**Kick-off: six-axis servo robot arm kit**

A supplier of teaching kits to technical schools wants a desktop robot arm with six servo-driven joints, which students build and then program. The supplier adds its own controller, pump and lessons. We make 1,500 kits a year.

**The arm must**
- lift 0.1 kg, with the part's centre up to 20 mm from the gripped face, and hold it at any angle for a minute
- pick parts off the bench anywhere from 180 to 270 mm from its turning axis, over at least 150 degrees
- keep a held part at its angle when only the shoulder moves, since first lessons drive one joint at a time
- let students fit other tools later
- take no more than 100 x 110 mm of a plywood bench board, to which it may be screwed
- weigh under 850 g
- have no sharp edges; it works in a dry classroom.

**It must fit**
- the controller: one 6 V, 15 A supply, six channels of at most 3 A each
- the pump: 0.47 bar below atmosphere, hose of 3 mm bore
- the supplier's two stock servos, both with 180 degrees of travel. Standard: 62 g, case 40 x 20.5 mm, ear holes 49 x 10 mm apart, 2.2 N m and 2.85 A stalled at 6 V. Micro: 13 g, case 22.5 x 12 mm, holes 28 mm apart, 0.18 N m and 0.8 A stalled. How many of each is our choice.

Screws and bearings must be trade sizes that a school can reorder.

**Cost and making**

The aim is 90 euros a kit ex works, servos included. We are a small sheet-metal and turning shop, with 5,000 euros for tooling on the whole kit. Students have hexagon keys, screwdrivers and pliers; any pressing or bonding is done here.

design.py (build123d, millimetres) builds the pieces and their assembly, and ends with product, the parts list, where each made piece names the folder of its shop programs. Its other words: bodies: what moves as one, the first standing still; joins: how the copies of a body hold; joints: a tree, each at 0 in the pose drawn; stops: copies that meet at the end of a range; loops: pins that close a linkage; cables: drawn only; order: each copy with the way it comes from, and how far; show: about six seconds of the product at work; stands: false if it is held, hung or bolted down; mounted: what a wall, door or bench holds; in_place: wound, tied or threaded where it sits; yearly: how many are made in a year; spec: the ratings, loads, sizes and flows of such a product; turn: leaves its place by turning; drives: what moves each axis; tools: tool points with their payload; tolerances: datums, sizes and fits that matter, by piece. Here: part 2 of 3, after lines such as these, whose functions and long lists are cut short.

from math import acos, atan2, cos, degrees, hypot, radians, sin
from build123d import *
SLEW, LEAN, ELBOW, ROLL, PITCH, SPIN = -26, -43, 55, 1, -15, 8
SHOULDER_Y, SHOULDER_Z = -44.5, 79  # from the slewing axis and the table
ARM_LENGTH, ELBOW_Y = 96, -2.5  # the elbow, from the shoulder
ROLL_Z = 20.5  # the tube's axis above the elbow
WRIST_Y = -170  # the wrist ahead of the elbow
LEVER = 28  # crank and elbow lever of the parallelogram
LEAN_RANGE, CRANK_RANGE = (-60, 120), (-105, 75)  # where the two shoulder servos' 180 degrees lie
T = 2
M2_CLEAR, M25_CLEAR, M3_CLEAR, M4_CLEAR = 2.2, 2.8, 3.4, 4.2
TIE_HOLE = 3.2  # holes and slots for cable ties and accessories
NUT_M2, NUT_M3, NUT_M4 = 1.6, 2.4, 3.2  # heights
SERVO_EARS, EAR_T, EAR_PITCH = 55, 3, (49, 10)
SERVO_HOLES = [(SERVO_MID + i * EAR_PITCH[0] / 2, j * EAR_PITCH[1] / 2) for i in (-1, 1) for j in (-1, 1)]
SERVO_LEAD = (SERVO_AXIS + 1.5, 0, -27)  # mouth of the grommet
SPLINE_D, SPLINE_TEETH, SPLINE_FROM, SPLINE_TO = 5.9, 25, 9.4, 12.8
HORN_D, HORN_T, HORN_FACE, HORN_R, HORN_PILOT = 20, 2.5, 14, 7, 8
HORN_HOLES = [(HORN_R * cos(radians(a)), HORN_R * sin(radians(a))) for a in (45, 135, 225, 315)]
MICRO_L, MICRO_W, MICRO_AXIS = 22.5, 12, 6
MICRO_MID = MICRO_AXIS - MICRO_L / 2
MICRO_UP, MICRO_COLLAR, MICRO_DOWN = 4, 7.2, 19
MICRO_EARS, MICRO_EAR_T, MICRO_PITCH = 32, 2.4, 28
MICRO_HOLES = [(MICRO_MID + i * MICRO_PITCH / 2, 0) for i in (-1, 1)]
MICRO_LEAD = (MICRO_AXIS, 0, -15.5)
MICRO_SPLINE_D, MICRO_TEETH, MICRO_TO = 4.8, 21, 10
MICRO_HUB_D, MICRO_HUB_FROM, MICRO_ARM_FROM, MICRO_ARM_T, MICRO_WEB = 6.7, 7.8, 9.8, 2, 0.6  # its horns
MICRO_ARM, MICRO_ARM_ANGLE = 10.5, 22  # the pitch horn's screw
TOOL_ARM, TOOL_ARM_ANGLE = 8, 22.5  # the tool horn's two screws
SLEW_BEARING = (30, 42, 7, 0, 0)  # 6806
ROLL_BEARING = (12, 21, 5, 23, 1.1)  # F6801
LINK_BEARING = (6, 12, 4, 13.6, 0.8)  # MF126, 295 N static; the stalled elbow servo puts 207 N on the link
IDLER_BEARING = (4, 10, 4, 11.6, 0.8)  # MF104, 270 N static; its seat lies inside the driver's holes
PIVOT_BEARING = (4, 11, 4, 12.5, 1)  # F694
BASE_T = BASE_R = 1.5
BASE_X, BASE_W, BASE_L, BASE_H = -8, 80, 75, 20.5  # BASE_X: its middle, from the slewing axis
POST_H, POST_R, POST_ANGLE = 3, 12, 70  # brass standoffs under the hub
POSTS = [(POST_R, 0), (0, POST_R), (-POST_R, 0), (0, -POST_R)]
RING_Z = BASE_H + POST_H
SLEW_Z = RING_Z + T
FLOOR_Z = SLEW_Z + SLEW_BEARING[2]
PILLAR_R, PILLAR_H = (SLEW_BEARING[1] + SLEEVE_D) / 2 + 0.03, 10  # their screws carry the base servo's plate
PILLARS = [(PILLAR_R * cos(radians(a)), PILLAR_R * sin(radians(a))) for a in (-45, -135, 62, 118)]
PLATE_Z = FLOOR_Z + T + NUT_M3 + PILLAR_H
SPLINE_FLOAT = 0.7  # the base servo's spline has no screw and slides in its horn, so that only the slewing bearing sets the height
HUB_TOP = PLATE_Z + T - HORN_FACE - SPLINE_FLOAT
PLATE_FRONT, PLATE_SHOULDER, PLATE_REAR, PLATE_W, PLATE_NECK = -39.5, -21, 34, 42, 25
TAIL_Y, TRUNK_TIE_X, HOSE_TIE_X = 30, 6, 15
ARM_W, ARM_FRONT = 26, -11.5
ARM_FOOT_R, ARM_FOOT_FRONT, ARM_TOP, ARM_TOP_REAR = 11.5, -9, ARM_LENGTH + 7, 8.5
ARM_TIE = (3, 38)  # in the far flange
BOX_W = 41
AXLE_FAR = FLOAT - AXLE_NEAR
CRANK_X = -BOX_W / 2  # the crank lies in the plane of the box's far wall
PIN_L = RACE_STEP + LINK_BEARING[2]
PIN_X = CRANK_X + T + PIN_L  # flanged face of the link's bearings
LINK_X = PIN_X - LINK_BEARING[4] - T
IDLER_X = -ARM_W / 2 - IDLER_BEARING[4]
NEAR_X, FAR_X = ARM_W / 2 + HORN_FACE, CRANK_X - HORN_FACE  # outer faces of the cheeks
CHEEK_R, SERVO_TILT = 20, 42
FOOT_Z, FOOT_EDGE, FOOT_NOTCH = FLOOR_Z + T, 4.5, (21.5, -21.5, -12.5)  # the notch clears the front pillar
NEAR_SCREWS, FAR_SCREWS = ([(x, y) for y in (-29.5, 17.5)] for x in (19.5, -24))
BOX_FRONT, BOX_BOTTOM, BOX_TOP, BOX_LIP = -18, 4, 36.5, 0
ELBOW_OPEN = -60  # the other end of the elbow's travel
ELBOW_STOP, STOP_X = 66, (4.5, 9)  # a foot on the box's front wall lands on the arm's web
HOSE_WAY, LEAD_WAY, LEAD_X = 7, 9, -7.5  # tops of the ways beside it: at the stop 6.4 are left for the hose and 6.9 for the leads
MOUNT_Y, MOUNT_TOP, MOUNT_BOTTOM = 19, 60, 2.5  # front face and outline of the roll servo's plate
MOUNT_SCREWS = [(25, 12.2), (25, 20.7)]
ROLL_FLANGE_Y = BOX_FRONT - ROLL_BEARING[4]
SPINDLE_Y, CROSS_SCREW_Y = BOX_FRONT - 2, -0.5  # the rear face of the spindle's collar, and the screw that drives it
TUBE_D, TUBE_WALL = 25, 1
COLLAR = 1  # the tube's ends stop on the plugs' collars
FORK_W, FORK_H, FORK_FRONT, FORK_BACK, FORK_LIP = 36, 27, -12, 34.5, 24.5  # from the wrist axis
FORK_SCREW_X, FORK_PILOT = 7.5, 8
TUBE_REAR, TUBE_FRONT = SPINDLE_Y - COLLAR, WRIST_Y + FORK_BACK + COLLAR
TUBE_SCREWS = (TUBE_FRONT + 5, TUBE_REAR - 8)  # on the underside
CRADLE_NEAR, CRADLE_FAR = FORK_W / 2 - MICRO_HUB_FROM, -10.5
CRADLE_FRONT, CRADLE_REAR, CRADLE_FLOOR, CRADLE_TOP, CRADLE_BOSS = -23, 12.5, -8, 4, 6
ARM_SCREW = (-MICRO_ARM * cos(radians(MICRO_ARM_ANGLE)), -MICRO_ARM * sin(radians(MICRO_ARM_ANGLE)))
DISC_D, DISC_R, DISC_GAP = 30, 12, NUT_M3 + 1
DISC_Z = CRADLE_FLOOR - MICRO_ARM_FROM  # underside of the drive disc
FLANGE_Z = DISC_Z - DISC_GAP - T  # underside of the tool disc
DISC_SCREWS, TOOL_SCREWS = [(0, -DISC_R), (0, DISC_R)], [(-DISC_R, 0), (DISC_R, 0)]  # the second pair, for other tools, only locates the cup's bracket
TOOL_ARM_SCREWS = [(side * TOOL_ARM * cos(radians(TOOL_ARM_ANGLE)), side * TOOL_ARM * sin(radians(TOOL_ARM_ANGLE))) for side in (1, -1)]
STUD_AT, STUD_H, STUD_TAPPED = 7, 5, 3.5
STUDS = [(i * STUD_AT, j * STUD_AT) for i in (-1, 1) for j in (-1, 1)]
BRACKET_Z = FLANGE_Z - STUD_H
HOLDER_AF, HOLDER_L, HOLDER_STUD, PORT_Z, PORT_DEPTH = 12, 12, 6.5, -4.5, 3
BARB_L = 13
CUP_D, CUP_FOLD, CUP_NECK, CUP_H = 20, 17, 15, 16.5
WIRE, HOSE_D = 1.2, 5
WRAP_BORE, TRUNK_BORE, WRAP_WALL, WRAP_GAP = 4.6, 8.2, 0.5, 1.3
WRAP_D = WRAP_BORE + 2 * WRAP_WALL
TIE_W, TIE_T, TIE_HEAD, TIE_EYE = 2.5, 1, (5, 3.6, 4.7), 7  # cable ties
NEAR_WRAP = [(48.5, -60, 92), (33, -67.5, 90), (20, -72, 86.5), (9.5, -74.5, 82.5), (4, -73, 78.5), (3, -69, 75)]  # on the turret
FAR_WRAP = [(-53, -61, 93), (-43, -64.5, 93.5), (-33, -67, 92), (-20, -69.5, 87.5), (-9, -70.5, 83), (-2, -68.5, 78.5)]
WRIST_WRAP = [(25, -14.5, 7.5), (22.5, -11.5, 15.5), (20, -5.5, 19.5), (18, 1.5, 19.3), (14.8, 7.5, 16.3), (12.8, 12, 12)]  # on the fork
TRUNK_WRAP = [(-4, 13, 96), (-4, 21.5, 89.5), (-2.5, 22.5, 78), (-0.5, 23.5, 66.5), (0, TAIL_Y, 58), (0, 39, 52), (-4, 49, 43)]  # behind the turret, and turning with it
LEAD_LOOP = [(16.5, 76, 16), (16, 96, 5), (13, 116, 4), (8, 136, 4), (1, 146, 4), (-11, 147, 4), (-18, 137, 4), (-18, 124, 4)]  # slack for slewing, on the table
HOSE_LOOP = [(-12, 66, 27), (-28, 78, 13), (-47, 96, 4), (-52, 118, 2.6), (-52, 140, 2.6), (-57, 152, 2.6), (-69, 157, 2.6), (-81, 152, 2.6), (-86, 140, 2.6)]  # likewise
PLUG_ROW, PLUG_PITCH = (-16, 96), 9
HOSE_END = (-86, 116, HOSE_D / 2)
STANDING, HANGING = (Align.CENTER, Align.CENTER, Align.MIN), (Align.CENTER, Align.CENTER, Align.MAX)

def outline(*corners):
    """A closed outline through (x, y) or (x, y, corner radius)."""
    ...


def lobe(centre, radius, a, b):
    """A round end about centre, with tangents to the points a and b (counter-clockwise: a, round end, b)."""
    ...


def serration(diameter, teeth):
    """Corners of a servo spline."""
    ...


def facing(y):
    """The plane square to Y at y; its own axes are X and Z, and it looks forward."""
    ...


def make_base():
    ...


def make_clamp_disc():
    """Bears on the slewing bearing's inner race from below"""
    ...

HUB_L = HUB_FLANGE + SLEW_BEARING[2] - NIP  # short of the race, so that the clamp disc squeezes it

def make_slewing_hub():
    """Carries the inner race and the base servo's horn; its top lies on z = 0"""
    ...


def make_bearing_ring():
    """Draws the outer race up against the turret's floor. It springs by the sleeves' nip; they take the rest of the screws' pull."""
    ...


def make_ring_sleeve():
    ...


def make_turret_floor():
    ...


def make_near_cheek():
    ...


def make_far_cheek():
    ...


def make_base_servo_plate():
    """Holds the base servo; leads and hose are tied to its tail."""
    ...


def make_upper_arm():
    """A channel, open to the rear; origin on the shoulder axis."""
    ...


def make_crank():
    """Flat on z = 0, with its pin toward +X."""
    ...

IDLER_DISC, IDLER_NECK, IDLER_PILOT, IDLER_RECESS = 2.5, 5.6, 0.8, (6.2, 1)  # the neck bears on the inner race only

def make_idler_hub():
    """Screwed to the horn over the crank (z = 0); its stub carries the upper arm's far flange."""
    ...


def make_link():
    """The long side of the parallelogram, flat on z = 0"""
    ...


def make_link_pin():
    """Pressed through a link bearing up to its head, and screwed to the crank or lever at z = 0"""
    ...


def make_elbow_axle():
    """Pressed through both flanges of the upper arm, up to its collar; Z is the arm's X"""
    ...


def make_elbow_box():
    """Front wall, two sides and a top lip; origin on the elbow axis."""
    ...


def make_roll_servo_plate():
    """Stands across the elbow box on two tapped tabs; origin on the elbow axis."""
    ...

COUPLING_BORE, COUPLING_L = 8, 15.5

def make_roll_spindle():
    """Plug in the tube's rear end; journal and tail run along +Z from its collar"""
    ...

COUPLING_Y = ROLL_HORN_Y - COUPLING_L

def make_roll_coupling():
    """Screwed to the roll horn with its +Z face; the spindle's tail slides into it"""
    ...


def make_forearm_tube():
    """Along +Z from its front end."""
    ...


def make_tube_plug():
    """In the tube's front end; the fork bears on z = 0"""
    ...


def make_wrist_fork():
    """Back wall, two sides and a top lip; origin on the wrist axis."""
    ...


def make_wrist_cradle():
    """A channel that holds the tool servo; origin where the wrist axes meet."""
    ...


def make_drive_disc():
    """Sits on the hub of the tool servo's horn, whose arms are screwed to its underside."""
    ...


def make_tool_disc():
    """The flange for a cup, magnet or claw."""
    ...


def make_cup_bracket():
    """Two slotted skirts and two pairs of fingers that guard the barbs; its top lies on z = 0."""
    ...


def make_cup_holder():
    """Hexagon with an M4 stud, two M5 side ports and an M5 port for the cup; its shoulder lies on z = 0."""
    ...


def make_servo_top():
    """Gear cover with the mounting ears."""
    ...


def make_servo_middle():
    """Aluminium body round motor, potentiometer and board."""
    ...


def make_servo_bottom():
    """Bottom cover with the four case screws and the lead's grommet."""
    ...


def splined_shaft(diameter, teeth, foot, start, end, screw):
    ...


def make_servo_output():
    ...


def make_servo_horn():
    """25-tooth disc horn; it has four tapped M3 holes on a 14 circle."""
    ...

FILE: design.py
def make_micro_servo_case():
    with BuildPart() as case:
        with BuildSketch(Plane.XY.offset(-MICRO_DOWN)):
            with Locations((MICRO_MID, 0)):
                RectangleRounded(MICRO_L, MICRO_W, 1)
        extrude(amount=MICRO_DOWN + MICRO_UP)
        fillet(case.faces().sort_by(Axis.Z)[0].edges(), 0.5)
        with BuildSketch(Plane.XY.offset(-MICRO_EAR_T - 1.5), Plane.XY.offset(2 - MICRO_DOWN)):  # seams
            with Locations((MICRO_MID, 0)):
                Rectangle(MICRO_L + 1, MICRO_W + 1)
                RectangleRounded(MICRO_L - 0.4, MICRO_W - 0.4, 0.8, mode=Mode.SUBTRACT)
        extrude(amount=0.25, mode=Mode.SUBTRACT)
        with BuildSketch():  # ears
            with Locations((MICRO_MID, 0)):
                RectangleRounded(MICRO_EARS, MICRO_W, 0.8)
            with Locations(*MICRO_HOLES):
                Circle(M2_CLEAR / 2, mode=Mode.SUBTRACT)
        extrude(amount=-MICRO_EAR_T)
        with BuildSketch(Plane.XY.offset(MICRO_UP)):  # collar over the last two gears
            Circle(MICRO_W / 2 - 0.2)
            with Locations((0.2 - MICRO_W / 2, 0)):
                Circle(2.6)
        extrude(amount=MICRO_COLLAR - MICRO_UP)
        with Locations((0, 0, MICRO_COLLAR)):
            Hole(MICRO_SPLINE_D / 2 + 0.35, 5)
        with Locations((MICRO_MID, 0, -MICRO_DOWN)):  # case screws
            with GridLocations(MICRO_L - 3.4, MICRO_W - 3.4, 2, 2):
                Cylinder(1.1, 0.6, align=STANDING, mode=Mode.SUBTRACT)
                Cylinder(0.85, 0.6, align=STANDING)
    return case.part


def make_micro_servo_output():
    return splined_shaft(MICRO_SPLINE_D, MICRO_TEETH, MICRO_COLLAR - 5, MICRO_COLLAR, MICRO_TO, 2)


def micro_horn(reach, hole, angles):
    """21-tooth horn: its hub passes through the sheet that it drives"""
    with BuildPart() as horn:
        with Locations((0, 0, MICRO_HUB_FROM)):
            Cylinder(MICRO_HUB_D / 2, MICRO_ARM_FROM - MICRO_HUB_FROM, align=STANDING)
        with BuildSketch(Plane.XY.offset(MICRO_ARM_FROM)):
            for angle in angles:
                add(lobe((0, 0), 4, (reach, 2), (reach, -2)), rotation=angle)
            with PolarLocations(reach, len(angles)):
                Circle(2)
                Circle(hole / 2, mode=Mode.SUBTRACT)
        extrude(amount=MICRO_ARM_T)
        with BuildSketch(Plane.XY.offset(MICRO_HUB_FROM)):
            Polygon(*serration(MICRO_SPLINE_D, MICRO_TEETH), align=None)
        extrude(amount=MICRO_TO - MICRO_HUB_FROM, mode=Mode.SUBTRACT)
        with Locations((0, 0, MICRO_ARM_FROM + MICRO_ARM_T)):
            CounterBoreHole(M2_CLEAR / 2, 2.1, MICRO_ARM_FROM + MICRO_ARM_T - MICRO_TO - MICRO_WEB)
    return horn.part


def make_micro_horn():
    return micro_horn(MICRO_ARM, 2, [0])


def make_tool_horn():
    return micro_horn(TOOL_ARM, M2_CLEAR, [0, 180])


def inner_race(size):
    bore, outside, width = size[:3]
    with BuildPart() as race:
        Cylinder(bore / 2 + (outside - bore) * 0.15, width, align=STANDING)
        Hole(bore / 2)
        chamfer(race.edges().filter_by(GeomType.CIRCLE).group_by(SortBy.RADIUS)[0], 0.15)
    return race.part


def outer_race(size):
    """With its balls and shields; a flange lies at z = 0."""
    bore, outside, width, flange, flange_t = size
    with BuildPart() as race:
        Cylinder(outside / 2, width, align=STANDING)
        if flange:
            Cylinder(flange / 2, flange_t, align=STANDING)
        Hole(bore / 2 + (outside - bore) * 0.15 + 0.05)
        with Locations((0, 0, 0), (0, 0, width)):
            Cylinder(outside / 2 - (outside - bore) * 0.12, 0.6, mode=Mode.SUBTRACT)
    return race.part


def socket_screw(d, length):
    """ISO 4762."""
    head, key = {3: (5.5, 2.5), 4: (7, 3)}[d]
    with BuildPart() as screw:
        Cylinder(head / 2, d, align=STANDING)
        Cylinder(d / 2, length, align=HANGING)
        chamfer(screw.faces().sort_by(Axis.Z)[0].edges() + screw.faces().sort_by(Axis.Z)[-1].edges(), d / 10)
        with BuildSketch(Plane.XY.offset(d)):
            RegularPolygon(key / 2, 6, major_radius=False)
        extrude(amount=-0.55 * d, mode=Mode.SUBTRACT)
    return screw.part


def button_screw(length):
    """ISO 7380, M3."""
    with BuildPart() as screw:
        with BuildSketch(Plane.XZ):
            with BuildLine():
                Polyline((1.3, 1.65), (0, 1.65), (0, -length), (1.15, -length), (1.5, 0.35 - length), (1.5, 0), (2.85, 0), (2.85, 0.25))
                RadiusArc((2.85, 0.25), (1.3, 1.65), -3)
            make_face()
        revolve(axis=Axis.Z)
        with BuildSketch(Plane.XY.offset(1.65)):
            RegularPolygon(1, 6, major_radius=False)
        extrude(amount=-1.1, mode=Mode.SUBTRACT)
    return screw.part


def shoulder_screw(length, thread):
    """Ground shoulder of 4, standing on z = 0, and an M3 thread below its neck."""
    neck, relief, head = 1.5, 1, 3
    with BuildPart() as screw:
        Cylinder((PIVOT_BEARING[0] - 0.01) / 2, length - relief, align=STANDING)
        Cylinder(3.76 / 2, length, align=STANDING)
        with Locations((0, 0, length)):
            Cylinder(7 / 2, head, align=STANDING)
        Cylinder(2.2 / 2, neck, align=HANGING)
        with Locations((0, 0, -neck)):
            Cylinder(3 / 2, thread - neck, align=HANGING)
        chamfer(screw.faces().sort_by(Axis.Z)[0].edges() + screw.faces().sort_by(Axis.Z)[-1].edges(), 0.3)
        with BuildSketch(Plane.XY.offset(length + head)):
            RegularPolygon(1, 6, major_radius=False)
        extrude(amount=-1.5, mode=Mode.SUBTRACT)
    return screw.part


def pan_screw(d, length, head, height):
    """Cross-recessed."""
    with BuildPart() as screw:
        Cylinder(head / 2, height, align=STANDING)
        fillet(screw.faces().sort_by(Axis.Z)[-1].edges(), height / 2)
        Cylinder(d / 2, length, align=HANGING)
        with Locations((0, 0, height)):
            Box(d, d / 4, height, mode=Mode.SUBTRACT)
            Box(d / 4, d, height, mode=Mode.SUBTRACT)
    return screw.part


def nut(d, flats, height):
    with BuildPart() as body:
        with BuildSketch():
            RegularPolygon(flats / 2, 6, major_radius=False)
        extrude(amount=height)
        with BuildSketch(Plane.XZ):
            add(outline((0, 0), (flats / 2 - 0.05, 0), (0.6 * flats, flats / 17), (0.6 * flats, height - flats / 17), (flats / 2 - 0.05, height), (0, height)))
        revolve(axis=Axis.Z, mode=Mode.INTERSECT)
        Hole(d / 2)
    return body.part


def ring(bore, outside, height):
    """Washer or shim."""
    with BuildPart() as body:
        Cylinder(outside / 2, height, align=STANDING)
        Hole(bore / 2)
    return body.part


def hexagon_body(flats, length):
    """A standoff's body, with its turned ends."""
    with BuildPart() as body:
        Cylinder(0.59 * flats, length, align=STANDING)
        chamfer(body.edges().filter_by(GeomType.CIRCLE), 0.08 * flats)
        with BuildSketch():
            RegularPolygon(flats / 2, 6, major_radius=False, rotation=30)
        extrude(amount=length, mode=Mode.INTERSECT)
    return body.part


def make_plate_standoff():
    with BuildPart() as standoff:
        add(hexagon_body(5.5, PILLAR_H))
        Hole(3 / 2)
    return standoff.part


POST_STUD, POST_UNDERCUT = 6, 0.75


def make_base_standoff():
    """M3 x 3, with a stud at each end."""
    with BuildPart() as standoff:
        add(hexagon_body(5, POST_H))
        with Locations(Plane.XY, Plane((0, 0, POST_H), z_dir=(0, 0, -1))):
            Cylinder(2.35 / 2, POST_UNDERCUT, align=HANGING)
            with Locations((0, 0, -POST_UNDERCUT)):
                Cylinder(3 / 2, POST_STUD - POST_UNDERCUT, align=HANGING)
        chamfer(standoff.edges().group_by(Axis.Z)[0] + standoff.edges().group_by(Axis.Z)[-1], 0.3)
    return standoff.part


def make_tool_standoff():
    """M2.5 x 5 + 6; the stud hangs from z = 0."""
    d, pitch, stud = 2.5, 0.45, 6
    with BuildPart() as standoff:
        add(hexagon_body(5, STUD_H))
        with Locations((0, 0, STUD_H)):
            Cylinder(d / 2, STUD_TAPPED, align=HANGING, mode=Mode.SUBTRACT)
        Cylinder(d / 2 - 0.65 * pitch, 1.5 * pitch, align=HANGING)  # undercut
        with Locations((0, 0, -1.5 * pitch)):
            Cylinder(d / 2, stud - 1.5 * pitch, align=HANGING)
        chamfer(standoff.edges().group_by(Axis.Z)[0], 0.6 * pitch)
    return standoff.part


def barb(through):
    """M5 nipple for a hose of 3 mm bore; the thread hangs from z = 0."""
    with BuildPart() as nipple:
        with BuildSketch():
            RegularPolygon(7 / 2, 6, major_radius=False)
        extrude(amount=3)
        with BuildSketch(Plane.XZ):
            add(outline((0, -PORT_DEPTH), (2.5, -PORT_DEPTH), (2.5, 3), (1.7, 3), (1.7, 6), (2.1, 6), (1.7, 9.5), (2.1, 9.5), (1.6, BARB_L), (0, BARB_L)))
        revolve(axis=Axis.Z)
        with Locations((0, 0, BARB_L)):
            Hole(1.1, None if through else BARB_L - 3)
    return nipple.part


def make_cup_stem():
    with BuildPart() as stem:
        with BuildSketch(Plane.XZ):
            add(outline((1.2, PORT_DEPTH), (2.5, PORT_DEPTH), (2.5, 0), (4, 0), (4, -1), (3, -1), (3, -4), (4, -4), (3.2, -6), (1.2, -6)))
        revolve(axis=Axis.Z)
    return stem.part


def make_suction_cup():
    """Bellows cup of one and a half folds, hanging from z = 0."""
    with BuildPart() as cup:
        with BuildSketch(Plane.XZ):
            add(outline((4, -0.2), (CUP_NECK / 2, -0.2, 0.5), (CUP_NECK / 2, -7, 1), (5.3, -8.6, 0.4), (CUP_FOLD / 2 + 0.4, -11.2, 0.9), (5.6, -13.6, 0.4),
                        (CUP_D / 2, 0.5 - CUP_H), (CUP_D / 2, -CUP_H), (CUP_D / 2 - 0.8, -CUP_H), (4.1, -13.6, 1), (CUP_FOLD / 2 - 1.2, -11.2, 0.3), (4, -8.8),
                        (4, -4), (3, -4), (3, -1), (4, -1)))
        revolve(axis=Axis.Z)
    return cup.part


PLUG_SIZE = (8, 14, 2.6)


def make_servo_plug():
    """Three sockets at 2.54, keyed by its bevelled edges; lies on z = 0, with its lead entering at y = 0."""
    with BuildPart() as plug:
        Box(*PLUG_SIZE, align=(Align.CENTER, Align.MIN, Align.MIN))
        chamfer(plug.edges().filter_by(Axis.Y).group_by(Axis.Z)[-1], 0.6)
        with Locations((0, PLUG_SIZE[1], PLUG_SIZE[2] / 2)):
            with GridLocations(2.54, 0, 3, 1):
                Box(1, 12, 1, mode=Mode.SUBTRACT)
    return plug.part


def make_hose_connector():
    """Double barb for the pump's hose, along Y from its collar"""
    with BuildPart() as connector:
        with BuildSketch():
            add(outline((1.1, -9), (1.6, -9), (2.1, -5), (1.7, -5), (1.7, -1), (HOSE_D / 2, -1), (HOSE_D / 2, 1), (1.7, 1), (1.7, 5), (2.1, 5), (1.6, 9), (1.1, 9)))
        revolve(axis=Axis.Y)
    return connector.part


def sections(points, side, count):
    """Planes at even steps along a spline through the points, square to it and without twist; their X starts along side."""
    path, planes = Edge.make_spline([Vector(p) for p in points]), []
    for k in range(count + 1):
        way = path % (k / count)
        side = Vector(side) - way * way.dot(Vector(side))
        planes.append(Plane(path @ (k / count), x_dir=side, z_dir=way))
    return planes


def spiral_wrap(points, bore, turns):
    """A strip wound round a spline; the wires show in the gap between its turns."""
    steps, radius = 8, (bore + WRAP_WALL) / 2
    planes = sections(points, (0, 0, 1), steps * (turns + 1))
    with BuildPart() as wrap:
        for k in range(steps * turns + 1):
            angle = radians(360 * k / steps)
            a, b = (p.from_local_coords((radius * cos(angle), radius * sin(angle), 0)) for p in (planes[k], planes[k + steps]))
            outward = (a + b) / 2 - (planes[k].origin + planes[k + steps].origin) / 2
            with BuildSketch(Plane((a + b) / 2, x_dir=b - a, z_dir=(b - a).cross(outward))):
                Rectangle((b - a).length - WRAP_GAP, WRAP_WALL)
        loft()
    return wrap.part


def make_near_wrap():
    return spiral_wrap(NEAR_WRAP, WRAP_BORE, 7)


def make_far_wrap():
    return spiral_wrap(FAR_WRAP, WRAP_BORE, 6)


def make_wrist_wrap():
    return spiral_wrap(WRIST_WRAP, WRAP_BORE, 5)


def make_trunk_wrap():
    return spiral_wrap(TRUNK_WRAP, TRUNK_BORE, 7)


def cable_tie(plane, corners, head, angle):
    """A tie drawn tight round an outline, with its tail cut off; its head stands at a point of that outline, turned by an angle"""
    with BuildPart() as tie:
        with BuildSketch(plane):
            offset(outline(*corners), TIE_T)
            add(outline(*corners), mode=Mode.SUBTRACT)
        extrude(amount=TIE_W / 2, both=True)
        with Locations(plane * Location(head, angle)):
            Box(*TIE_HEAD, align=(Align.CENTER, Align.MIN, Align.CENTER))
    return tie.part


ARM_REAR = ARM_FOOT_R + (ARM_TOP_REAR - ARM_FOOT_R) * (ARM_TIE[1] - TIE_W / 2) / ARM_TOP  # the flange's edge under the tie
ARM_RUN = (T - ARM_W / 2 + WRAP_D / 2, ARM_REAR - WRAP_D / 2 - 0.5, ARM_TIE[1])  # where the ties hold leads and hose
HOSE_RUN = (-(PLATE_W / 2 + HOSE_TIE_X + TIE_T / 2) / 2, TAIL_Y, PLATE_Z - HOSE_D / 2)
TUBE_TIE_X, TUBE_TIE_Y, TUBE_TIE_Z = -8.3, TUBE_SCREWS[0] - WRIST_Y, -TUBE_D / 2 - TIE_T
WRIST_RUN = (TUBE_TIE_X, TUBE_TIE_Y, TUBE_TIE_Z - WRAP_D / 2)
WRIST_HOSE_RUN = (TUBE_TIE_X, TUBE_TIE_Y, TUBE_TIE_Z - WRAP_D - HOSE_D / 2)


def make_arm_tie():
    """Through the far flange and round its edge."""
    left, right, front = -ARM_W / 2, ARM_RUN[0] + WRAP_D / 2, ARM_TIE[0] + TIE_T / 2
    return cable_tie(Plane.XY.offset(ARM_TIE[1]), [(left, front), (right, front, 2.7), (right, ARM_REAR, 2.7), (left, ARM_REAR)], (left + 2.5, ARM_REAR), 0)


def make_trunk_tie():
    """Through two holes in the tail of the base servo's plate."""
    half, top = TRUNK_TIE_X - TIE_T / 2, TRUNK_WRAP[4][2] + TRUNK_BORE + 1
    return cable_tie(facing(TAIL_Y), [(-half, PLATE_Z), (half, PLATE_Z), (half, top, 5), (-half, top, 5)], (0, PLATE_Z), 180)


def make_hose_tie():
    """Through that tail and round its far edge."""
    left, right, low, high = -PLATE_W / 2, -HOSE_TIE_X - TIE_T / 2, PLATE_Z - HOSE_D, PLATE_Z + T
    return cable_tie(facing(TAIL_Y), [(left, low, 2.5), (right, low, 2.5), (right, high), (left, high)], (HOSE_RUN[0], high), 0)


def make_tube_tie():
    """Its eye lies under the tube's front screw; in the fork's frame."""
    left, right, low = TUBE_TIE_X - WRAP_D / 2, TUBE_TIE_X + WRAP_D / 2, TUBE_TIE_Z - WRAP_D - HOSE_D
    with BuildPart() as tie:
        add(cable_tie(facing(TUBE_TIE_Y), [(x, z, 2.5) for x, z in ((left, low), (right, low), (right, TUBE_TIE_Z), (left, TUBE_TIE_Z))], (left, TUBE_TIE_Z - 4), 90))
        with BuildSketch(Plane.XY.offset(TUBE_TIE_Z)):
            with Locations((0, TUBE_TIE_Y)):
                Circle(TIE_EYE / 2)
                Rectangle(-TUBE_TIE_X, TIE_W, align=(Align.MAX, Align.CENTER))
                Circle(TIE_HOLE / 2, mode=Mode.SUBTRACT)
        extrude(amount=TIE_T)
    return tie.part


# ---------------------------------------------------------------- frames of the links, and seats in them

X, Y, Z = Vector(1, 0, 0), Vector(0, 1, 0), Vector(0, 0, 1)
TURRET = Rot(0, 0, SLEW)
SHOULDER = TURRET * Pos(0, SHOULDER_Y, SHOULDER_Z)
UPPER = SHOULDER * Rot(LEAN, 0, 0)
CRANK = UPPER * Rot(ELBOW, 0, 0)
LINK = CRANK * Pos(0, LEVER, 0) * Rot(-ELBOW, 0, 0)
BOX = UPPER * Pos(0, ELBOW_Y, ARM_LENGTH) * Rot(ELBOW, 0, 0)
TUBE = BOX * Pos(0, 0, ROLL_Z) * Rot(0, ROLL, 0)
FORK = TUBE * Pos(0, WRIST_Y, 0)
CRADLE = FORK * Rot(PITCH, 0, 0)
TOOL = CRADLE * Rot(0, 0, SPIN)
GROUND = Location()
HUB = Rot(0, 0, POST_ANGLE)


def seat(frame, origin, z_dir=Z, x_dir=None):
    """A place in a link's frame, with the piece's Z along z_dir."""
    return frame * Plane(origin, x_dir=x_dir or (Y if abs(z_dir.X) > 0.9 else X), z_dir=z_dir).location


def spots(place, points, z, flip=False):
    """Places at the points of a pattern, z above a place; flip turns them over."""
    return [place * Pos(x, y, z) * Rot(180 * flip, 0, 0) for x, y in points]


LEAD_END = Vector(0, -cos(radians(SERVO_TILT)), sin(radians(SERVO_TILT)))
SERVOS = [seat(TURRET, (0, 0, PLATE_Z + T), -Z, Y), seat(SHOULDER, (NEAR_X, 0, 0), -X, LEAD_END),
          seat(SHOULDER, (FAR_X, 0, 0), X, LEAD_END), seat(BOX, (0, MOUNT_Y + T, ROLL_Z), -Y, -Z)]
OUTPUTS = [seat(HUB, (0, 0, PLATE_Z + T), -Z), seat(UPPER, (NEAR_X, 0, 0), -X), seat(CRANK, (FAR_X, 0, 0), X), seat(TUBE, (0, MOUNT_Y + T, 0), -Y)]
HORNS = [OUTPUTS[0] * Pos(0, 0, SPLINE_FLOAT), *OUTPUTS[1:]]
MICROS = [seat(FORK, (FORK_W / 2, 0, 0), -X, -Y), seat(CRADLE, (0, 0, CRADLE_FLOOR), -Z, Y)]
MICRO_OUTPUTS = [seat(CRADLE, (FORK_W / 2, 0, 0), -X, Vector(0, *ARM_SCREW)), seat(TOOL, (0, 0, CRADLE_FLOOR), -Z, Vector(*TOOL_ARM_SCREWS[0]))]
# Each pivot: the flanged face of its bearing, with Z inward. Near elbow, far elbow, wrist.
PIVOTS = [seat(BOX, (side * (BOX_W / 2 + PIVOT_BEARING[4]), 0, 0), -side * X) for side in (1, -1)] + [seat(FORK, (-FORK_W / 2 - PIVOT_BEARING[4], 0, 0), X)]
PINS = [seat(frame, (PIN_X, LEVER, 0), -X) for frame in (CRANK, BOX)]
IDLER = seat(UPPER, (IDLER_X, 0, 0), X)
ROLL_SEAT = seat(BOX, (0, ROLL_FLANGE_Y, ROLL_Z), Y)
HOLDER = TOOL * Pos(0, 0, BRACKET_Z - T)
CUP = HOLDER * Pos(0, 0, -HOLDER_L)
OVER = Rot(180, 0, 0)
PLUGS = [Pos(PLUG_ROW[0] - PLUG_PITCH * (k - 2.5), PLUG_ROW[1], 0) * Rot(0, 0, 180) for k in range(6)]


def point(frame, p):
    return [round(v, 3) for v in (frame * Pos(*p)).position]


def toward(frame, way):
    return [round(v, 5) for v in (frame * Pos(*way)).position - frame.position]


# ---------------------------------------------------------------- leads and hose

FRAMES = {"base": GROUND, "turret": TURRET, "upper arm": UPPER, "elbow box": BOX, "forearm": FORK, "cradle": CRADLE, "tool": HOLDER}
WIRES = {-1: "#5a2d17 plastic", 0: "#d8281c plastic", 1: "#ff8a14 plastic"}  # ground, supply, pulse


def stretch(body, side, *points, step=8):
    """A stretch of cable that keeps to one link, with a section at about every step."""
    length = sum((Vector(b) - Vector(a)).length for a, b in zip(points, points[1:]))
    return [(body, FRAMES[body] * plane.location) for plane in sections(points, side, round(length / step) + 1)]


def passing(body, at, way, side=X):
    """One section of cable on a link."""
    return [(body, FRAMES[body] * Plane(at, x_dir=Vector(way).cross(side).cross(Vector(way)), z_dir=way).location)]


def mouth(body, servo, at):
    """The section where a lead leaves its servo."""
    return [(body, servo * Plane(at, x_dir=Y, z_dir=X).location)]


def cable(d, finish, *stretches, column=0):
    """A cable through (stretch, row) pairs; row and column place a wire in its bundle."""
    through = [[body, point(place, (column * WIRE, row * WIRE, 0)), toward(place, Z)] for places, row in stretches for body, place in places]
    return {"d": d, "finish": finish, "through": through}


def lead(number, row, *stretches, joins=0):
    """The three wires of a servo, along their stretches and on through the trunk, from its section joins, and its loop to their plug."""
    plug = [("base", PLUGS[number - 1] * Plane((0, y, PLUG_SIZE[2] / 2), x_dir=X, z_dir=Y).location) for y in (-4, 0)]
    return [cable(WIRE, finish, *stretches, (TRUNK[joins:], row), (plug, 0), column=column) for column, finish in WIRES.items()]


TRUNK = stretch("turret", X, *TRUNK_WRAP, step=6) + stretch("base", X, *LEAD_LOOP)
OVER_SERVO = stretch("turret", X, (3, -29.5, 85), (2, -20, 85.5), (-1, -8, 90), (-3, 3, 95.5))
UNDER_FOOT = stretch("turret", X, (1.5, -63, 69.5), (3, -54, 64.5), (5.5, -44, 63.5), (6.5, -38, 68), (6, -35.5, 76))  # round the sweep of the web's lower edge
ROUND_SHOULDER = (stretch("upper arm", X, (-7, 6, 31), (-2.5, 2, 22), (1.5, -4, 12), (2.5, -6, 3), (2.5, -3.5, -3.5), step=4)  # on the axis, where lean changes no length
                  + passing("turret", (2.5, -42.5, 74), (0, 1, 0.1)) + passing("turret", (2.5, -36, 80), (0, 0.6, 1)))
ARM_TIED = passing("upper arm", ARM_RUN, -Z)
OVER_FORK = (passing("forearm", (30.5, -13.2, 1.2), (-1, -0.9, 0.6), -Z) + stretch("forearm", -X, *WRIST_WRAP, step=6)
             + passing("forearm", (11, 21, 5), (-0.2, 0.8, -0.8)) + passing("forearm", (6, 27, -5), (-0.6, 0.2, -1)))
WRIST_LOOP = (passing("cradle", (1, 11, 8.5), (0.3, 1, 0.2))  # slack for the pitch
              + stretch("forearm", X, (4, 19, 7), (4, 25, 6), (-1.5, 27, 5.5), (-8, 26.5, 5), (-12.5, 26.5, 0), (-9.5, 27, -5), step=4))

UNDER_TUBE = (stretch("forearm", X, (-3, 27, -12), (-6, 30.5, -16.2), Vector(WRIST_RUN) - 3 * Y, Vector(WRIST_RUN) + 3 * Y, (-10.5, 53, -14.5), (-14, 68, -9.5),
                      (-15, 88, -7), (-13.3, 115, -9), step=6)
              + stretch("elbow box", X, (-9, -29, 6), (LEAD_X, -17, 5.2), (LEAD_X, -7, 6), (LEAD_X, 2, 6.4), (LEAD_X, 9.5, 2), step=6)  # behind the axle: longest when folded
              + stretch("upper arm", X, (-8, 7, 64), (ARM_RUN[0], ARM_RUN[1] - 0.5, 46)))
BEHIND_ARM = passing("elbow box", (-2, 46, -2), (-0.3, -0.5, -1)) + passing("upper arm", (-5.5, 14, 47), (-0.15, -0.7, -0.7))
HOSE = (stretch("tool", Y, (-HOLDER_AF / 2 - 3.5, 0, PORT_Z), (-HOLDER_AF / 2 - BARB_L - 1, 0, PORT_Z))
        + stretch("cradle", Y, (-30, -8.5, -33.5), (-35.5, -16.5, -23.5), (-35, -18.5, -13), (-34.5, -11.5, 0), step=6)
        + stretch("forearm", Z, (-45, 9.5, -1.5), (-47, 19, -13), (-39, 24.5, -23), (-26, 24.5, -26), (-13.5, 29, -22.5),
                  Vector(WRIST_HOSE_RUN) - 2 * Y, Vector(WRIST_HOSE_RUN) + 4 * Y, (-8, 56, -20), (-8, 70, -16.5), (-9, 92, -13.3), (-7.5, 115, -13.8), step=6)
        + stretch("elbow box", X, (-3, -30, 3.8), (0, -17, 4.2), (0, -7, 5.8), (0, 2, 6.6), (0, 11.6, 2.2), (0, 16.3, -8), step=6)
        + stretch("upper arm", X, (0, 3, 54), (-2, -3, 41), (-5.5, -4, 28), (-6, -3.5, 14))
        + stretch("turret", X, (-6, -45.5, 79), (-7.5, -51.5, 67), (-8.5, -52.5, 56), (-10, -47, 46), (-15, -37, 42), (-22, -26.5, 43.3), (-25.5, -11, 43.3),
                  (-24, 8, 43.4), (-21, 20, 43.9), HOSE_RUN, (-19, 42, 42))
        + stretch("base", X, *HOSE_LOOP, Vector(HOSE_END) + 12 * Y, Vector(HOSE_END) + Y))
CABLES = [
    *lead(1, 2.5, (mouth("turret", SERVOS[0], SERVO_LEAD), 0), joins=6),
    *lead(2, 1.5, (mouth("turret", SERVOS[1], SERVO_LEAD) + stretch("turret", Z, *NEAR_WRAP), 0), (UNDER_FOOT, 0.5), (OVER_SERVO, 2)),
    *lead(3, 0.5, (mouth("turret", SERVOS[2], SERVO_LEAD) + stretch("turret", -Z, *FAR_WRAP), 0), (UNDER_FOOT, -0.5), (OVER_SERVO, 1)),
    *lead(4, -2.5, (mouth("elbow box", SERVOS[3], SERVO_LEAD) + BEHIND_ARM, 0), (ARM_TIED + ROUND_SHOULDER, -1), (OVER_SERVO, -2)),
    *lead(5, -0.5, (mouth("forearm", MICROS[0], MICRO_LEAD) + OVER_FORK, 0), (UNDER_TUBE, 0.5), (ARM_TIED + ROUND_SHOULDER, 1), (OVER_SERVO, 0)),
    *lead(6, -1.5, (mouth("cradle", MICROS[1], MICRO_LEAD) + WRIST_LOOP, 0), (UNDER_TUBE, -0.5), (ARM_TIED + ROUND_SHOULDER, 0), (OVER_SERVO, -1)),
    cable(WRAP_D, "black plastic", (UNDER_TUBE + ARM_TIED, 0)), cable(WRAP_D, "black plastic", (BEHIND_ARM, 0)),
    cable(HOSE_D, "#c9d6ee plastic", (HOSE, 0)),  # silicone, 3 x 5
]


if __name__ == "__main__":
    top, middle, bottom, output, horn = make_servo_top(), make_servo_middle(), make_servo_bottom(), make_servo_output(), make_servo_horn()
    micro, micro_output, plug, stud = make_micro_servo_case(), make_micro_servo_output(), make_servo_plug(), make_tool_standoff()
    m3x6, m3x8, m3x10, m3x12 = (socket_screw(3, length) for length in (6, 8, 10, 12))
    m4x6, m4x12 = (socket_screw(4, length) for length in (6, 12))
    button5, button6, button8, button12, button18 = (button_screw(length) for length in (5, 6, 8, 12, 18))
    m2x4, m2x6, m25x5 = pan_screw(2, 4, 3.8, 1.2), pan_screw(2, 6, 4, 1.6), pan_screw(2.5, 5, 5, 2.1)
    nut2, nut3, disc_shim = nut(2, 4, NUT_M2), nut(3, 5.5, NUT_M3), ring(3, 6, DISC_GAP - NUT_M3)
    sleeve, pin, pillar, post = make_ring_sleeve(), make_link_pin(), make_plate_standoff(), make_base_standoff()
    pivot_inner, pivot_outer, link_inner, link_outer = inner_race(PIVOT_BEARING), outer_race(PIVOT_BEARING), inner_race(LINK_BEARING), outer_race(LINK_BEARING)
    assembly = Compound(children=[
        GROUND * make_base(),  # Base-1
        HUB * Pos(0, 0, RING_Z) * make_clamp_disc(),  # Clamp disc-1
        HUB * Pos(0, 0, HUB_TOP) * make_slewing_hub(),  # Slewing hub-1
        TURRET * Pos(0, 0, RING_Z) * make_bearing_ring(),  # Bearing ring-1
        TURRET * Pos(0, 0, FLOOR_Z) * make_turret_floor(),  # Turret floor-1
        TURRET * make_near_cheek(),  # Near cheek-1
        TURRET * make_far_cheek(),  # Far cheek-1
        TURRET * Pos(0, 0, PLATE_Z) * make_base_servo_plate(),  # Base servo plate-1
        UPPER * make_upper_arm(),  # Upper arm-1
        seat(CRANK, (CRANK_X, 0, 0), X) * make_crank(),  # Crank-1
        seat(CRANK, (CRANK_X + T, 0, 0), X) * make_idler_hub(),  # Idler hub-1
        seat(LINK, (LINK_X, 0, 0), X) * make_link(),  # Link-1
        seat(UPPER, (0, ELBOW_Y, ARM_LENGTH), X) * make_elbow_axle(),  # Elbow axle-1
        BOX * make_elbow_box(),  # Elbow box-1
        BOX * make_roll_servo_plate(),  # Roll servo plate-1
        seat(TUBE, (0, COUPLING_Y, 0), Y, -X) * make_roll_coupling(),  # Roll coupling-1
        seat(TUBE, (0, SPINDLE_Y, 0), Y, -X) * make_roll_spindle(),  # Roll spindle-1
        seat(TUBE, (0, TUBE_FRONT, 0), Y, -X) * make_forearm_tube(),  # Forearm tube-1
        seat(TUBE, (0, TUBE_FRONT - COLLAR, 0), Y, -X) * make_tube_plug(),  # Tube plug-1
        FORK * make_wrist_fork(),  # Wrist fork-1
        CRADLE * make_wrist_cradle(),  # Wrist cradle-1
        TOOL * Pos(0, 0, DISC_Z) * make_drive_disc(),  # Drive disc-1
        TOOL * Pos(0, 0, FLANGE_Z) * make_tool_disc(),  # Tool disc-1
        TOOL * Pos(0, 0, BRACKET_Z) * make_cup_bracket(),  # Cup bracket-1
        HOLDER * Rot(0, 0, 90) * make_cup_holder(),  # Cup holder-1
        *[place * sleeve for place in spots(TURRET, PILLARS, SLEW_Z)],  # Ring sleeve
        *[place * Pos(0, 0, PIN_L) * OVER * pin for place in PINS],  # Link pin
        *[place * top for place in SERVOS],  # Servo top
        *[place * middle for place in SERVOS],  # Servo middle
        *[place * bottom for place in SERVOS],  # Servo bottom
        *[place * output for place in OUTPUTS],  # Servo output
        *[place * horn for place in HORNS],  # Servo horn
        *[place * micro for place in MICROS],  # Micro servo case
        *[place * micro_output for place in MICRO_OUTPUTS],  # Micro servo output
        MICRO_OUTPUTS[0] * make_micro_horn(),  # Micro horn-1
        MICRO_OUTPUTS[1] * make_tool_horn(),  # Tool horn-1
        *[place * plug for place in PLUGS],  # Servo plug
        Pos(0, 0, SLEW_Z) * inner_race(SLEW_BEARING),  # Slewing inner race-1
        Pos(0, 0, SLEW_Z) * outer_race(SLEW_BEARING),  # Slewing outer race-1
        IDLER * inner_race(IDLER_BEARING),  # Idler inner race-1
        IDLER * outer_race(IDLER_BEARING),  # Idler outer race-1
        ROLL_SEAT * inner_race(ROLL_BEARING),  # Roll inner race-1
        ROLL_SEAT * outer_race(ROLL_BEARING),  # Roll outer race-1
        *[place * pivot_inner for place in PIVOTS],  # Pivot inner race
        *[place * pivot_outer for place in PIVOTS],  # Pivot outer race
        *[place * link_inner for place in PINS],  # Link inner race
        *[place * link_outer for place in PINS],  # Link outer race
        *[place * Pos(0, 0, PIN_L + T) * button6 for place in PINS],  # Link screw
        *[place * post for place in spots(HUB, POSTS, BASE_H)],  # Base standoff
        *[place * nut3 for place in spots(HUB, POSTS, BASE_H - BASE_T, True)],  # Base nut
        *[place * button18 for place in spots(TURRET, PILLARS, RING_Z, True)],  # Ring screw
        *[place * nut3 for place in spots(TURRET, PILLARS, FLOOR_Z + T)],  # Ring nut
        *[place * pillar for place in spots(TURRET, PILLARS, PLATE_Z - PILLAR_H)],  # Plate standoff
        *[place * button8 for place in spots(TURRET, NEAR_SCREWS + FAR_SCREWS, FLOOR_Z, True)],  # Foot screw
        *[place * nut3 for place in spots(TURRET, NEAR_SCREWS + FAR_SCREWS, FOOT_Z + T)],  # Foot nut
        *[place * m3x6 for place in spots(TURRET, PILLARS, PLATE_Z + T)],  # Screw M3x6
        *[place * m3x6 for side in (1, -1) for place in (seat(BOX, (side * BOX_W / 2, y, z), side * X) for y, z in MOUNT_SCREWS)],  # Screw M3x6
        *[place * m4x6 for servo in SERVOS for place in spots(servo, SERVO_HOLES, -EAR_T, True)],  # Servo screw
        *[place * Pos(0, 0, HORN_FACE) * button6 for place in HORNS[1:]],  # Spline screw
        *[place * button12 for place in spots(HORNS[0], HORN_HOLES, HORN_FACE + HUB_L)],  # Hub screw
        *[place * button5 for place in spots(HORNS[1], HORN_HOLES, HORN_FACE + T)],  # Arm screw
        *[place * button8 for place in spots(HORNS[2], HORN_HOLES, HORN_FACE + T + IDLER_DISC)],  # Crank screw
        *[place * button18 for place in spots(HORNS[3], HORN_HOLES, HORN_FACE + COUPLING_L)],  # Coupling screw
        PIVOTS[0] * OVER * m4x12,  # Elbow screw-1
        seat(BOX, (AXLE_FAR, 0, 0), -X) * shoulder_screw(6, 7),  # Elbow pin-1
        seat(CRADLE, (CRADLE_FAR, 0, 0), -X) * shoulder_screw(10, 4),  # Wrist pin-1
        seat(CRADLE, (CRADLE_FAR + T, 0, 0), X) * nut(3, 5.5, 1.5),  # Wrist nut-1
        seat(TUBE, (0, CROSS_SCREW_Y, HORN_D / 2)) * m3x12,  # Cross screw-1
        seat(TUBE, (0, TUBE_SCREWS[0], TUBE_TIE_Z), -Z) * m3x8,  # Screw M3x8
        seat(TUBE, (0, TUBE_SCREWS[1], -TUBE_D / 2), -Z) * button8,  # Tube screw-1
        *[seat(FORK, (side * FORK_SCREW_X, FORK_BACK - T, 0), -Y) * m3x8 for side in (1, -1)],  # Screw M3x8
        *[place * m2x6 for servo in MICROS for place in spots(servo, MICRO_HOLES, -MICRO_EAR_T, True)],  # Micro servo screw
        *[place * nut2 for servo in MICROS for place in spots(servo, MICRO_HOLES, T)],  # Nut M2
        *[place * Pos(0, 0, MICRO_TO + MICRO_WEB) * m2x4 for place in MICRO_OUTPUTS],  # Micro horn screw
        MICRO_OUTPUTS[0] * Pos(MICRO_ARM, 0, MICRO_HUB_FROM) * OVER * m2x4,  # Micro horn screw
        *[place * m2x4 for place in spots(TOOL, TOOL_ARM_SCREWS, DISC_Z - MICRO_ARM_T, True)],  # Micro horn screw
        *[place * m3x10 for place in spots(TOOL, DISC_SCREWS, FLANGE_Z, True) + spots(TOOL, TOOL_SCREWS, FLANGE_Z + T)],  # Disc screw
        *[place * nut3 for z in (FLANGE_Z + T, DISC_Z + T) for place in spots(TOOL, DISC_SCREWS, z)],  # Nut M3
        *[place * Rot(0, 0, 90) * nut3 for z in (FLANGE_Z - NUT_M3, BRACKET_Z) for place in spots(TOOL, TOOL_SCREWS, z)],  # Nut M3
        *[place * disc_shim for place in spots(TOOL, DISC_SCREWS, FLANGE_Z + T + NUT_M3)],  # Disc shim
        *[place * stud for place in spots(TOOL, STUDS, FLANGE_Z, True)],  # Tool standoff
        *[place * m25x5 for place in spots(TOOL, STUDS, BRACKET_Z - T, True)],  # Bracket screw
        TOOL * Pos(0, 0, BRACKET_Z) * nut(4, 7, NUT_M4),  # Holder nut-1
        seat(HOLDER, (-HOLDER_AF / 2, 0, PORT_Z), -X) * barb(True),  # Hose barb-1
        seat(HOLDER, (HOLDER_AF / 2, 0, PORT_Z), X) * barb(False),  # Blind barb-1
        CUP * make_cup_stem(),  # Cup stem-1
        CUP * make_suction_cup(),  # Suction cup-1
        Pos(HOSE_END) * make_hose_connector(),  # Hose connector-1
        TURRET * make_near_wrap(),  # Near wrap-1
        TURRET * make_far_wrap(),  # Far wrap-1
        FORK * make_wrist_wrap(),  # Wrist wrap-1
        TURRET * make_trunk_wrap(),  # Trunk wrap-1
        FORK * make_tube_tie(),  # Tube tie-1
        UPPER * make_arm_tie(),  # Arm tie-1
        TURRET * make_trunk_tie(),  # Trunk tie-1
        TURRET * make_hose_tie(),  # Hose tie-1
    ])


# ---------------------------------------------------------------- the product

def named(piece, *numbers):
    return [f"{piece}-{n}" for n in numbers]


def run(piece, first, count=4):
    return named(piece, *range(first, first + count))


def servo_case(n):
    return [f"Servo {part}-{n}" for part in ("top", "middle", "bottom")]


def bearing(name, n=1):
    return [f"{name} inner race-{n}", f"{name} outer race-{n}"]


def put(copies, frame=None, way=Z, travel=25):
    """A step of the assembly: the copies come from the direction way, in a link's frame."""
    step = {"put": [copies] if isinstance(copies, str) else copies}
    return step if frame is None else {**step, "from": toward(frame, way), "travel": travel}


def lead_in(copies, frame, *moves):
    """A step with several straight moves, from the copies' place outward."""
    return {**put(copies), "path": [toward(frame, move) for move in moves]}


def made(name, material="aluminium 5052-H32", finish="anodised aluminium"):
    return {name: {"folder": name.lower().replace(" ", "_"), "material": material, "finish": finish}}


def thread(male, d, pitch, start, end, x=0, y=0):
    return {"male": male, "d": d, "pitch": pitch, "from": [x, y, start], "to": [x, y, end]}


def races(name, bought, inner_grams, outer_grams):
    return {f"{name} {race} race": {"bought": bought, "material": "bearing steel", "finish": "ground steel", "grams": grams}
            for race, grams in (("inner", inner_grams), ("outer", outer_grams))}


def wrap(name, size, length):
    return {f"{name} wrap": {"bought": f"spiral wrap {size} mm, polyethylene, cut to {length}", "material": "LDPE", "finish": "black plastic", "flexible": True}}


def tie(name, kind=""):
    return {f"{name} tie": {"bought": f"cable tie 2.5 x 100, {kind}nylon, 80 N", "material": "PA6", "finish": "black plastic", "grams": 0.2, "flexible": True}}


def pivot_pin(length, thread_length, grams):
    return {"bought": f"shoulder screw 4 x {length}, M3 x {thread_length}, 12.9", "material": "steel", "finish": BLACK, "grams": grams,
            "threads": [thread(True, 3, 0.5, -1.5, -thread_length)]}


def hinge(name, on, moves, frame, at, axis, **more):
    return {"name": name, "type": "hinge", "on": on, "moves": moves, "at": point(frame, at), "axis": toward(frame, axis), **more}


SERVO = "hobby servo standard 62 g, digital, metal gears, two ball bearings, 180 deg, 2.5 N m, 4.8 to 7.2 V, 2.85 A stalled"
MICRO = "hobby servo micro 13 g (MG90S), metal gears, 180 deg, 0.18 N m, 4.8 to 6 V, 0.8 A stalled"
BELLOWS = "long-neck bellows sucker, 20 mm lip, clear silicone, on an M5 stem with thread seal, 11 N"
BAR, STAINLESS, BLACK = "aluminium 6061-T6", "stainless steel 303", "blackened steel"
# The wrist sets the payload, in kg. With its centre within 20 of the cup's lip and the tool level, J5 holds 0.088 N m;
# the controller keeps the loaded cup under 5 m/s2, which makes that 0.13.
PAYLOAD = 0.1

product = {
    "name": "Six-axis servo robot arm",
    "yearly": 1500,
    "pieces": {
        **made("Base"), **made("Clamp disc"), **made("Bearing ring"), **made("Turret floor"), **made("Near cheek"), **made("Far cheek"),
        **made("Base servo plate"), **made("Upper arm"), **made("Crank"), **made("Link"), **made("Elbow box"), **made("Roll servo plate"),
        **made("Wrist fork"), **made("Wrist cradle"), **made("Drive disc"), **made("Tool disc"), **made("Cup bracket"), **made("Forearm tube", "aluminium 6063-T6"),
        **made("Slewing hub", BAR, "aluminium"), **made("Roll spindle", BAR, "aluminium"), **made("Roll coupling", BAR, "aluminium"),
        **made("Tube plug", BAR, "aluminium"), **made("Ring sleeve", BAR, "aluminium"), **made("Elbow axle", STAINLESS, "steel"), **made("Link pin", STAINLESS, "steel"),
        **made("Idler hub", BAR, "black anodised aluminium"), **made("Cup holder", BAR, "red anodised aluminium"),
        "Servo top": {"bought": SERVO, "material": "PA6-GF30", "finish": "black plastic", "grams": 20},
        "Servo middle": {"bought": SERVO, "material": "aluminium", "finish": "#c8161c paint", "grams": 33},
        "Servo bottom": {"bought": SERVO, "material": "PA6-GF30", "finish": "black plastic", "grams": 6},
        "Servo output": {"bought": SERVO, "material": "steel", "finish": "steel", "grams": 3, "threads": [thread(False, 3, 0.5, SPLINE_TO, SPLINE_TO - 6)]},
        "Servo horn": {"bought": "servo disc horn, 25 teeth, 20 mm, aluminium, 4 x M3", "material": "aluminium", "finish": "black anodised aluminium", "grams": 2.1,
                       "threads": [thread(False, 3, 0.5, HORN_FACE, HORN_FACE - HORN_T, *hole) for hole in HORN_HOLES]},
        "Micro servo case": {"bought": MICRO, "material": "PC", "finish": "#4a432c plastic", "grams": 12.3},
        "Micro servo output": {"bought": MICRO, "material": "brass", "finish": "brass", "grams": 0.7, "threads": [thread(False, 2, 0.4, MICRO_TO, MICRO_TO - 6)]},
        "Micro horn": {"bought": "micro servo horn, 21 teeth, single arm, aluminium", "material": "aluminium", "finish": "black anodised aluminium", "grams": 0.4,
                       "threads": [thread(False, 2, 0.4, MICRO_ARM_FROM, MICRO_ARM_FROM + MICRO_ARM_T, MICRO_ARM)]},
        "Tool horn": {"bought": "micro servo horn, 21 teeth, double arm, plain holes for M2, aluminium", "material": "aluminium", "finish": "black anodised aluminium", "grams": 0.5},
        "Servo plug": {"bought": "servo plug JR, 3 pins at 2.54, 3 A", "material": "PA6", "finish": "black plastic", "grams": 0.4},
        "Hose connector": {"bought": "straight double barb for hose of 3 mm bore", "material": "PP", "finish": "white plastic", "grams": 0.2},
        **wrap("Near", 4, 60), **wrap("Far", 4, 55), **wrap("Wrist", 4, 40), **wrap("Trunk", 8, 70),
        **tie("Tube", "screw eye M3, "), **tie("Arm"), **tie("Trunk"), **tie("Hose"),
        **races("Slewing", "thin section ball bearing 6806-ZZ, 30 x 42 x 7", 10, 15),
        **races("Roll", "flanged ball bearing F6801-ZZ, 12 x 21 x 5", 2.2, 4.8),
        **races("Idler", "flanged ball bearing MF104-ZZ, 4 x 10 x 4", 0.4, 1.1),
        **races("Link", "flanged ball bearing MF126-ZZ, 6 x 12 x 4", 0.5, 1.3),
        **races("Pivot", "flanged ball bearing F694-ZZ, 4 x 11 x 4", 0.5, 1.4),
        "Disc shim": {"bought": "shim ring 3 x 6 x 1, steel, DIN 988", "material": "steel", "finish": "steel", "grams": 0.2},
        "Elbow pin": pivot_pin(6, 7, 1.7), "Wrist pin": pivot_pin(10, 4, 2),
        "Base standoff": {"bought": "male-male hexagon standoff M3 x 3 + 6 + 6, 5 across flats, brass", "material": "brass", "finish": "brass", "grams": 1.1,
                          "threads": [thread(True, 3, 0.5, -POST_UNDERCUT, -POST_STUD), thread(True, 3, 0.5, POST_H + POST_UNDERCUT, POST_H + POST_STUD)]},
        "Plate standoff": {"bought": "hexagon standoff M3 x 10, female-female, 5.5 across flats, brass", "material": "brass", "finish": "brass", "grams": 1.76,
                           "threads": [thread(False, 3, 0.5, 0, PILLAR_H / 2), thread(False, 3, 0.5, PILLAR_H, PILLAR_H / 2)]},
        "Tool standoff": {"bought": "male-female hexagon standoff M2.5 x 5 + 6, 5 across flats, brass", "material": "brass", "finish": "brass", "grams": 1,
                          "threads": [thread(True, 2.5, 0.45, -0.675, -6), thread(False, 2.5, 0.45, STUD_H, STUD_H - STUD_TAPPED)]},
        **{name: {"bought": f"ISO4762 {size}", "finish": BLACK} for name, size in (
            ("Screw M3x6", "M3x6"), ("Screw M3x8", "M3x8"), ("Disc screw", "M3x10"), ("Cross screw", "M3x12"), ("Servo screw", "M4x6"), ("Elbow screw", "M4x12"))},
        **{f"{name} screw": {"bought": f"ISO7380 M3x{length}", "finish": BLACK} for name, length in (
            ("Arm", 5), ("Spline", 6), ("Link", 6), ("Crank", 8), ("Foot", 8), ("Tube", 8), ("Hub", 12), ("Ring", 18), ("Coupling", 18))},
        "Micro servo screw": {"bought": "ISO7045 M2x6"}, "Bracket screw": {"bought": "ISO7045 M2.5x5"},
        "Micro horn screw": {"bought": "servo horn screw M2 x 4, low pan head", "material": "steel", "finish": BLACK, "grams": 0.2, "threads": [thread(True, 2, 0.4, 0, -4)]},
        **{name: {"bought": "ISO4032 M3"} for name in ("Base nut", "Ring nut", "Foot nut", "Nut M3")},
        "Nut M2": {"bought": "ISO4032 M2"}, "Wrist nut": {"bought": "ISO4035 M3"}, "Holder nut": {"bought": "ISO4032 M4"},
        "Hose barb": {"bought": "hose barb fitting M5, hose 3 mm, straight, nickel-plated brass, with thread seal", "material": "brass", "finish": "nickel", "grams": 2,
                      "threads": [thread(True, 5, 0.8, 0, -PORT_DEPTH)]},
        "Blind barb": {"bought": "blanking nipple M5, nickel-plated brass, with thread seal", "material": "brass", "finish": "nickel", "grams": 2,
                       "threads": [thread(True, 5, 0.8, 0, -PORT_DEPTH)]},
        "Cup stem": {"bought": BELLOWS, "material": "brass", "finish": "brass", "grams": 2, "threads": [thread(True, 5, 0.8, 0, PORT_DEPTH)]},
        "Suction cup": {"bought": BELLOWS, "material": "silicone", "finish": "#c9d6ee plastic", "grams": 1.6},
    },
    # The wraps hang on their leads. Beyond 45 degrees of lean the flat of the web lays the two shoulder wraps and the hose down, into the slack
    # under the arm's foot (their leads have 213 for the 140 that this needs); here they keep their place on the turret
    "bodies": {
        "base": ["Base-1"],
        "turret": ["Turret floor-1", "Near cheek-1", "Far cheek-1", *run("Foot screw", 1), *run("Foot nut", 1), "Bearing ring-1", "Slewing outer race-1",
                   *run("Ring screw", 1), *run("Ring sleeve", 1), *run("Ring nut", 1), *run("Plate standoff", 1), "Base servo plate-1", *run("Screw M3x6", 1),
                   *servo_case(1), *servo_case(2), *servo_case(3), *run("Servo screw", 1, 12), "Near wrap-1", "Far wrap-1", "Trunk wrap-1", "Trunk tie-1", "Hose tie-1"],
        "upper arm": ["Upper arm-1", "Servo output-2", "Servo horn-2", "Spline screw-1", *run("Arm screw", 1), "Idler outer race-1",
                      "Elbow axle-1", *run("Pivot inner race", 1, 2), "Elbow screw-1", "Elbow pin-1", "Arm tie-1"],
        "crank": ["Crank-1", "Idler hub-1", "Idler inner race-1", "Servo output-3", "Servo horn-3", "Spline screw-2", *run("Crank screw", 1),
                  "Link pin-1", "Link inner race-1", "Link screw-1"],
        "link": ["Link-1", *run("Link outer race", 1, 2)],
        "elbow box": ["Elbow box-1", "Roll servo plate-1", *run("Screw M3x6", 5), *servo_case(4), *run("Servo screw", 13),
                      *run("Pivot outer race", 1, 2), "Roll outer race-1", "Link pin-2", "Link inner race-2", "Link screw-2"],
        "forearm": ["Forearm tube-1", "Roll spindle-1", "Roll coupling-1", "Roll inner race-1", "Servo output-4", "Servo horn-4", "Spline screw-3", *run("Coupling screw", 1),
                    "Tube screw-1", "Cross screw-1", "Tube plug-1", *run("Screw M3x8", 1, 3), "Wrist fork-1", "Micro servo case-1", *run("Micro servo screw", 1, 2),
                    *run("Nut M2", 1, 2), "Pivot outer race-3", "Wrist wrap-1", "Tube tie-1"],
        "cradle": ["Wrist cradle-1", "Micro servo output-1", "Micro horn-1", *named("Micro horn screw", 1, 3), "Pivot inner race-3", "Wrist pin-1", "Wrist nut-1",
                   "Micro servo case-2", *run("Micro servo screw", 3, 2), *run("Nut M2", 3, 2)],
        "tool": ["Drive disc-1", "Micro servo output-2", "Tool horn-1", *named("Micro horn screw", 2, 4, 5), "Tool disc-1", *run("Disc screw", 1), *run("Nut M3", 1, 8),
                 *run("Disc shim", 1, 2), *run("Tool standoff", 1), "Cup bracket-1", *run("Bracket screw", 1), "Cup holder-1", "Holder nut-1", "Hose barb-1", "Blind barb-1",
                 "Cup stem-1", "Suction cup-1"],
    },
    # Screws in tapped holes and plain nuts take a plastic-safe thread locker, which is no join here
    "joins": [["Slewing inner race-1", "Slewing hub-1", "press"], ["Idler outer race-1", "Upper arm-1", "press"], ["Roll outer race-1", "Elbow box-1", "press"],
              *[[race, "Elbow box-1", "press"] for race in run("Pivot outer race", 1, 2)], ["Pivot outer race-3", "Wrist fork-1", "press"],
              *[[race, "Link-1", "press"] for race in run("Link outer race", 1, 2)], *[[f"Link pin-{n}", f"Link inner race-{n}", "press"] for n in (1, 2)],
              ["Elbow axle-1", "Upper arm-1", "press"], ["Roll spindle-1", "Forearm tube-1", "glue"], ["Tube plug-1", "Forearm tube-1", "glue"],
              ["Arm tie-1", "Upper arm-1", "tie"], ["Trunk tie-1", "Base servo plate-1", "tie"], ["Hose tie-1", "Base servo plate-1", "tie"]],

    # The J3 servo turns the crank, whose angle is lean plus elbow: its 180 degrees are CRANK_RANGE. They give all of J3 from the lean as drawn,
    # and all of J2 with the elbow at -45; the controller keeps to the three ranges, and 2 degrees off the elbow's stop.
    "joints": [
        hinge("J1 base", "base", "turret", GROUND, (0, 0, FLOOR_Z), Z, range=[-90 - SLEW, 90 - SLEW]),
        hinge("J2 shoulder", "turret", "upper arm", SHOULDER, (0, 0, 0), X, range=[end - LEAN for end in LEAN_RANGE], after={"J3 elbow": CRANK_RANGE[0] - LEAN_RANGE[0] - ELBOW}),
        hinge("J3 elbow", "upper arm", "elbow box", BOX, (0, 0, 0), X, range=[ELBOW_OPEN - ELBOW, ELBOW_STOP - ELBOW]),
        hinge("J4 roll", "elbow box", "forearm", TUBE, (0, BOX_FRONT, 0), Y, range=[-90 - ROLL, 90 - ROLL]),
        hinge("J5 pitch", "forearm", "cradle", FORK, (0, 0, 0), X, range=[-160 - PITCH, 20 - PITCH]),
        hinge("J6 tool", "cradle", "tool", CRADLE, (0, 0, DISC_Z), Z, range=[-90 - SPIN, 90 - SPIN]),
        hinge("crank", "turret", "crank", SHOULDER, (CRANK_X, 0, 0), X, range=[end - LEAN - ELBOW for end in CRANK_RANGE]),
        hinge("crank pin", "crank", "link", CRANK, (LINK_X + T / 2, LEVER, 0), X),
    ],
    "loops": [{"between": ["link", "elbow box"], "at": point(BOX, (LINK_X + T / 2, LEVER, 0)), "axis": toward(BOX, X)}],
    "stops": [{"joint": "J3 elbow", "at": ELBOW_STOP - ELBOW, "between": ["Elbow box-1", "Upper arm-1"]}],
    # Peak is the data sheet's stall torque and rated is half of it; on a 6 V rail the standard servos stall at about 2.2 N m
    "drives": [
        {"joint": "J1 base", "by": ["Servo top-1", "Servo output-1"], "rated": 1.25, "peak": 2.5, "speed": 370},
        {"joint": "J2 shoulder", "by": ["Servo top-2", "Servo output-2"], "rated": 1.25, "peak": 2.5, "speed": 370},
        {"joint": "J3 elbow", "by": ["Servo top-3", "Servo output-3"], "rated": 1.25, "peak": 2.5, "speed": 370, "with": "J2 shoulder"},
        {"joint": "J4 roll", "by": ["Servo top-4", "Servo output-4"], "rated": 1.25, "peak": 2.5, "speed": 370},
        {"joint": "J5 pitch", "by": ["Micro servo case-1", "Micro servo output-1"], "rated": 0.09, "peak": 0.18, "speed": 500},
        {"joint": "J6 tool", "by": ["Micro servo case-2", "Micro servo output-2"], "rated": 0.09, "peak": 0.18, "speed": 500},
    ],
    "tools": [{"on": "Suction cup-1", "at": point(CUP, (0, 0, -CUP_H)), "payload_kg": PAYLOAD}],
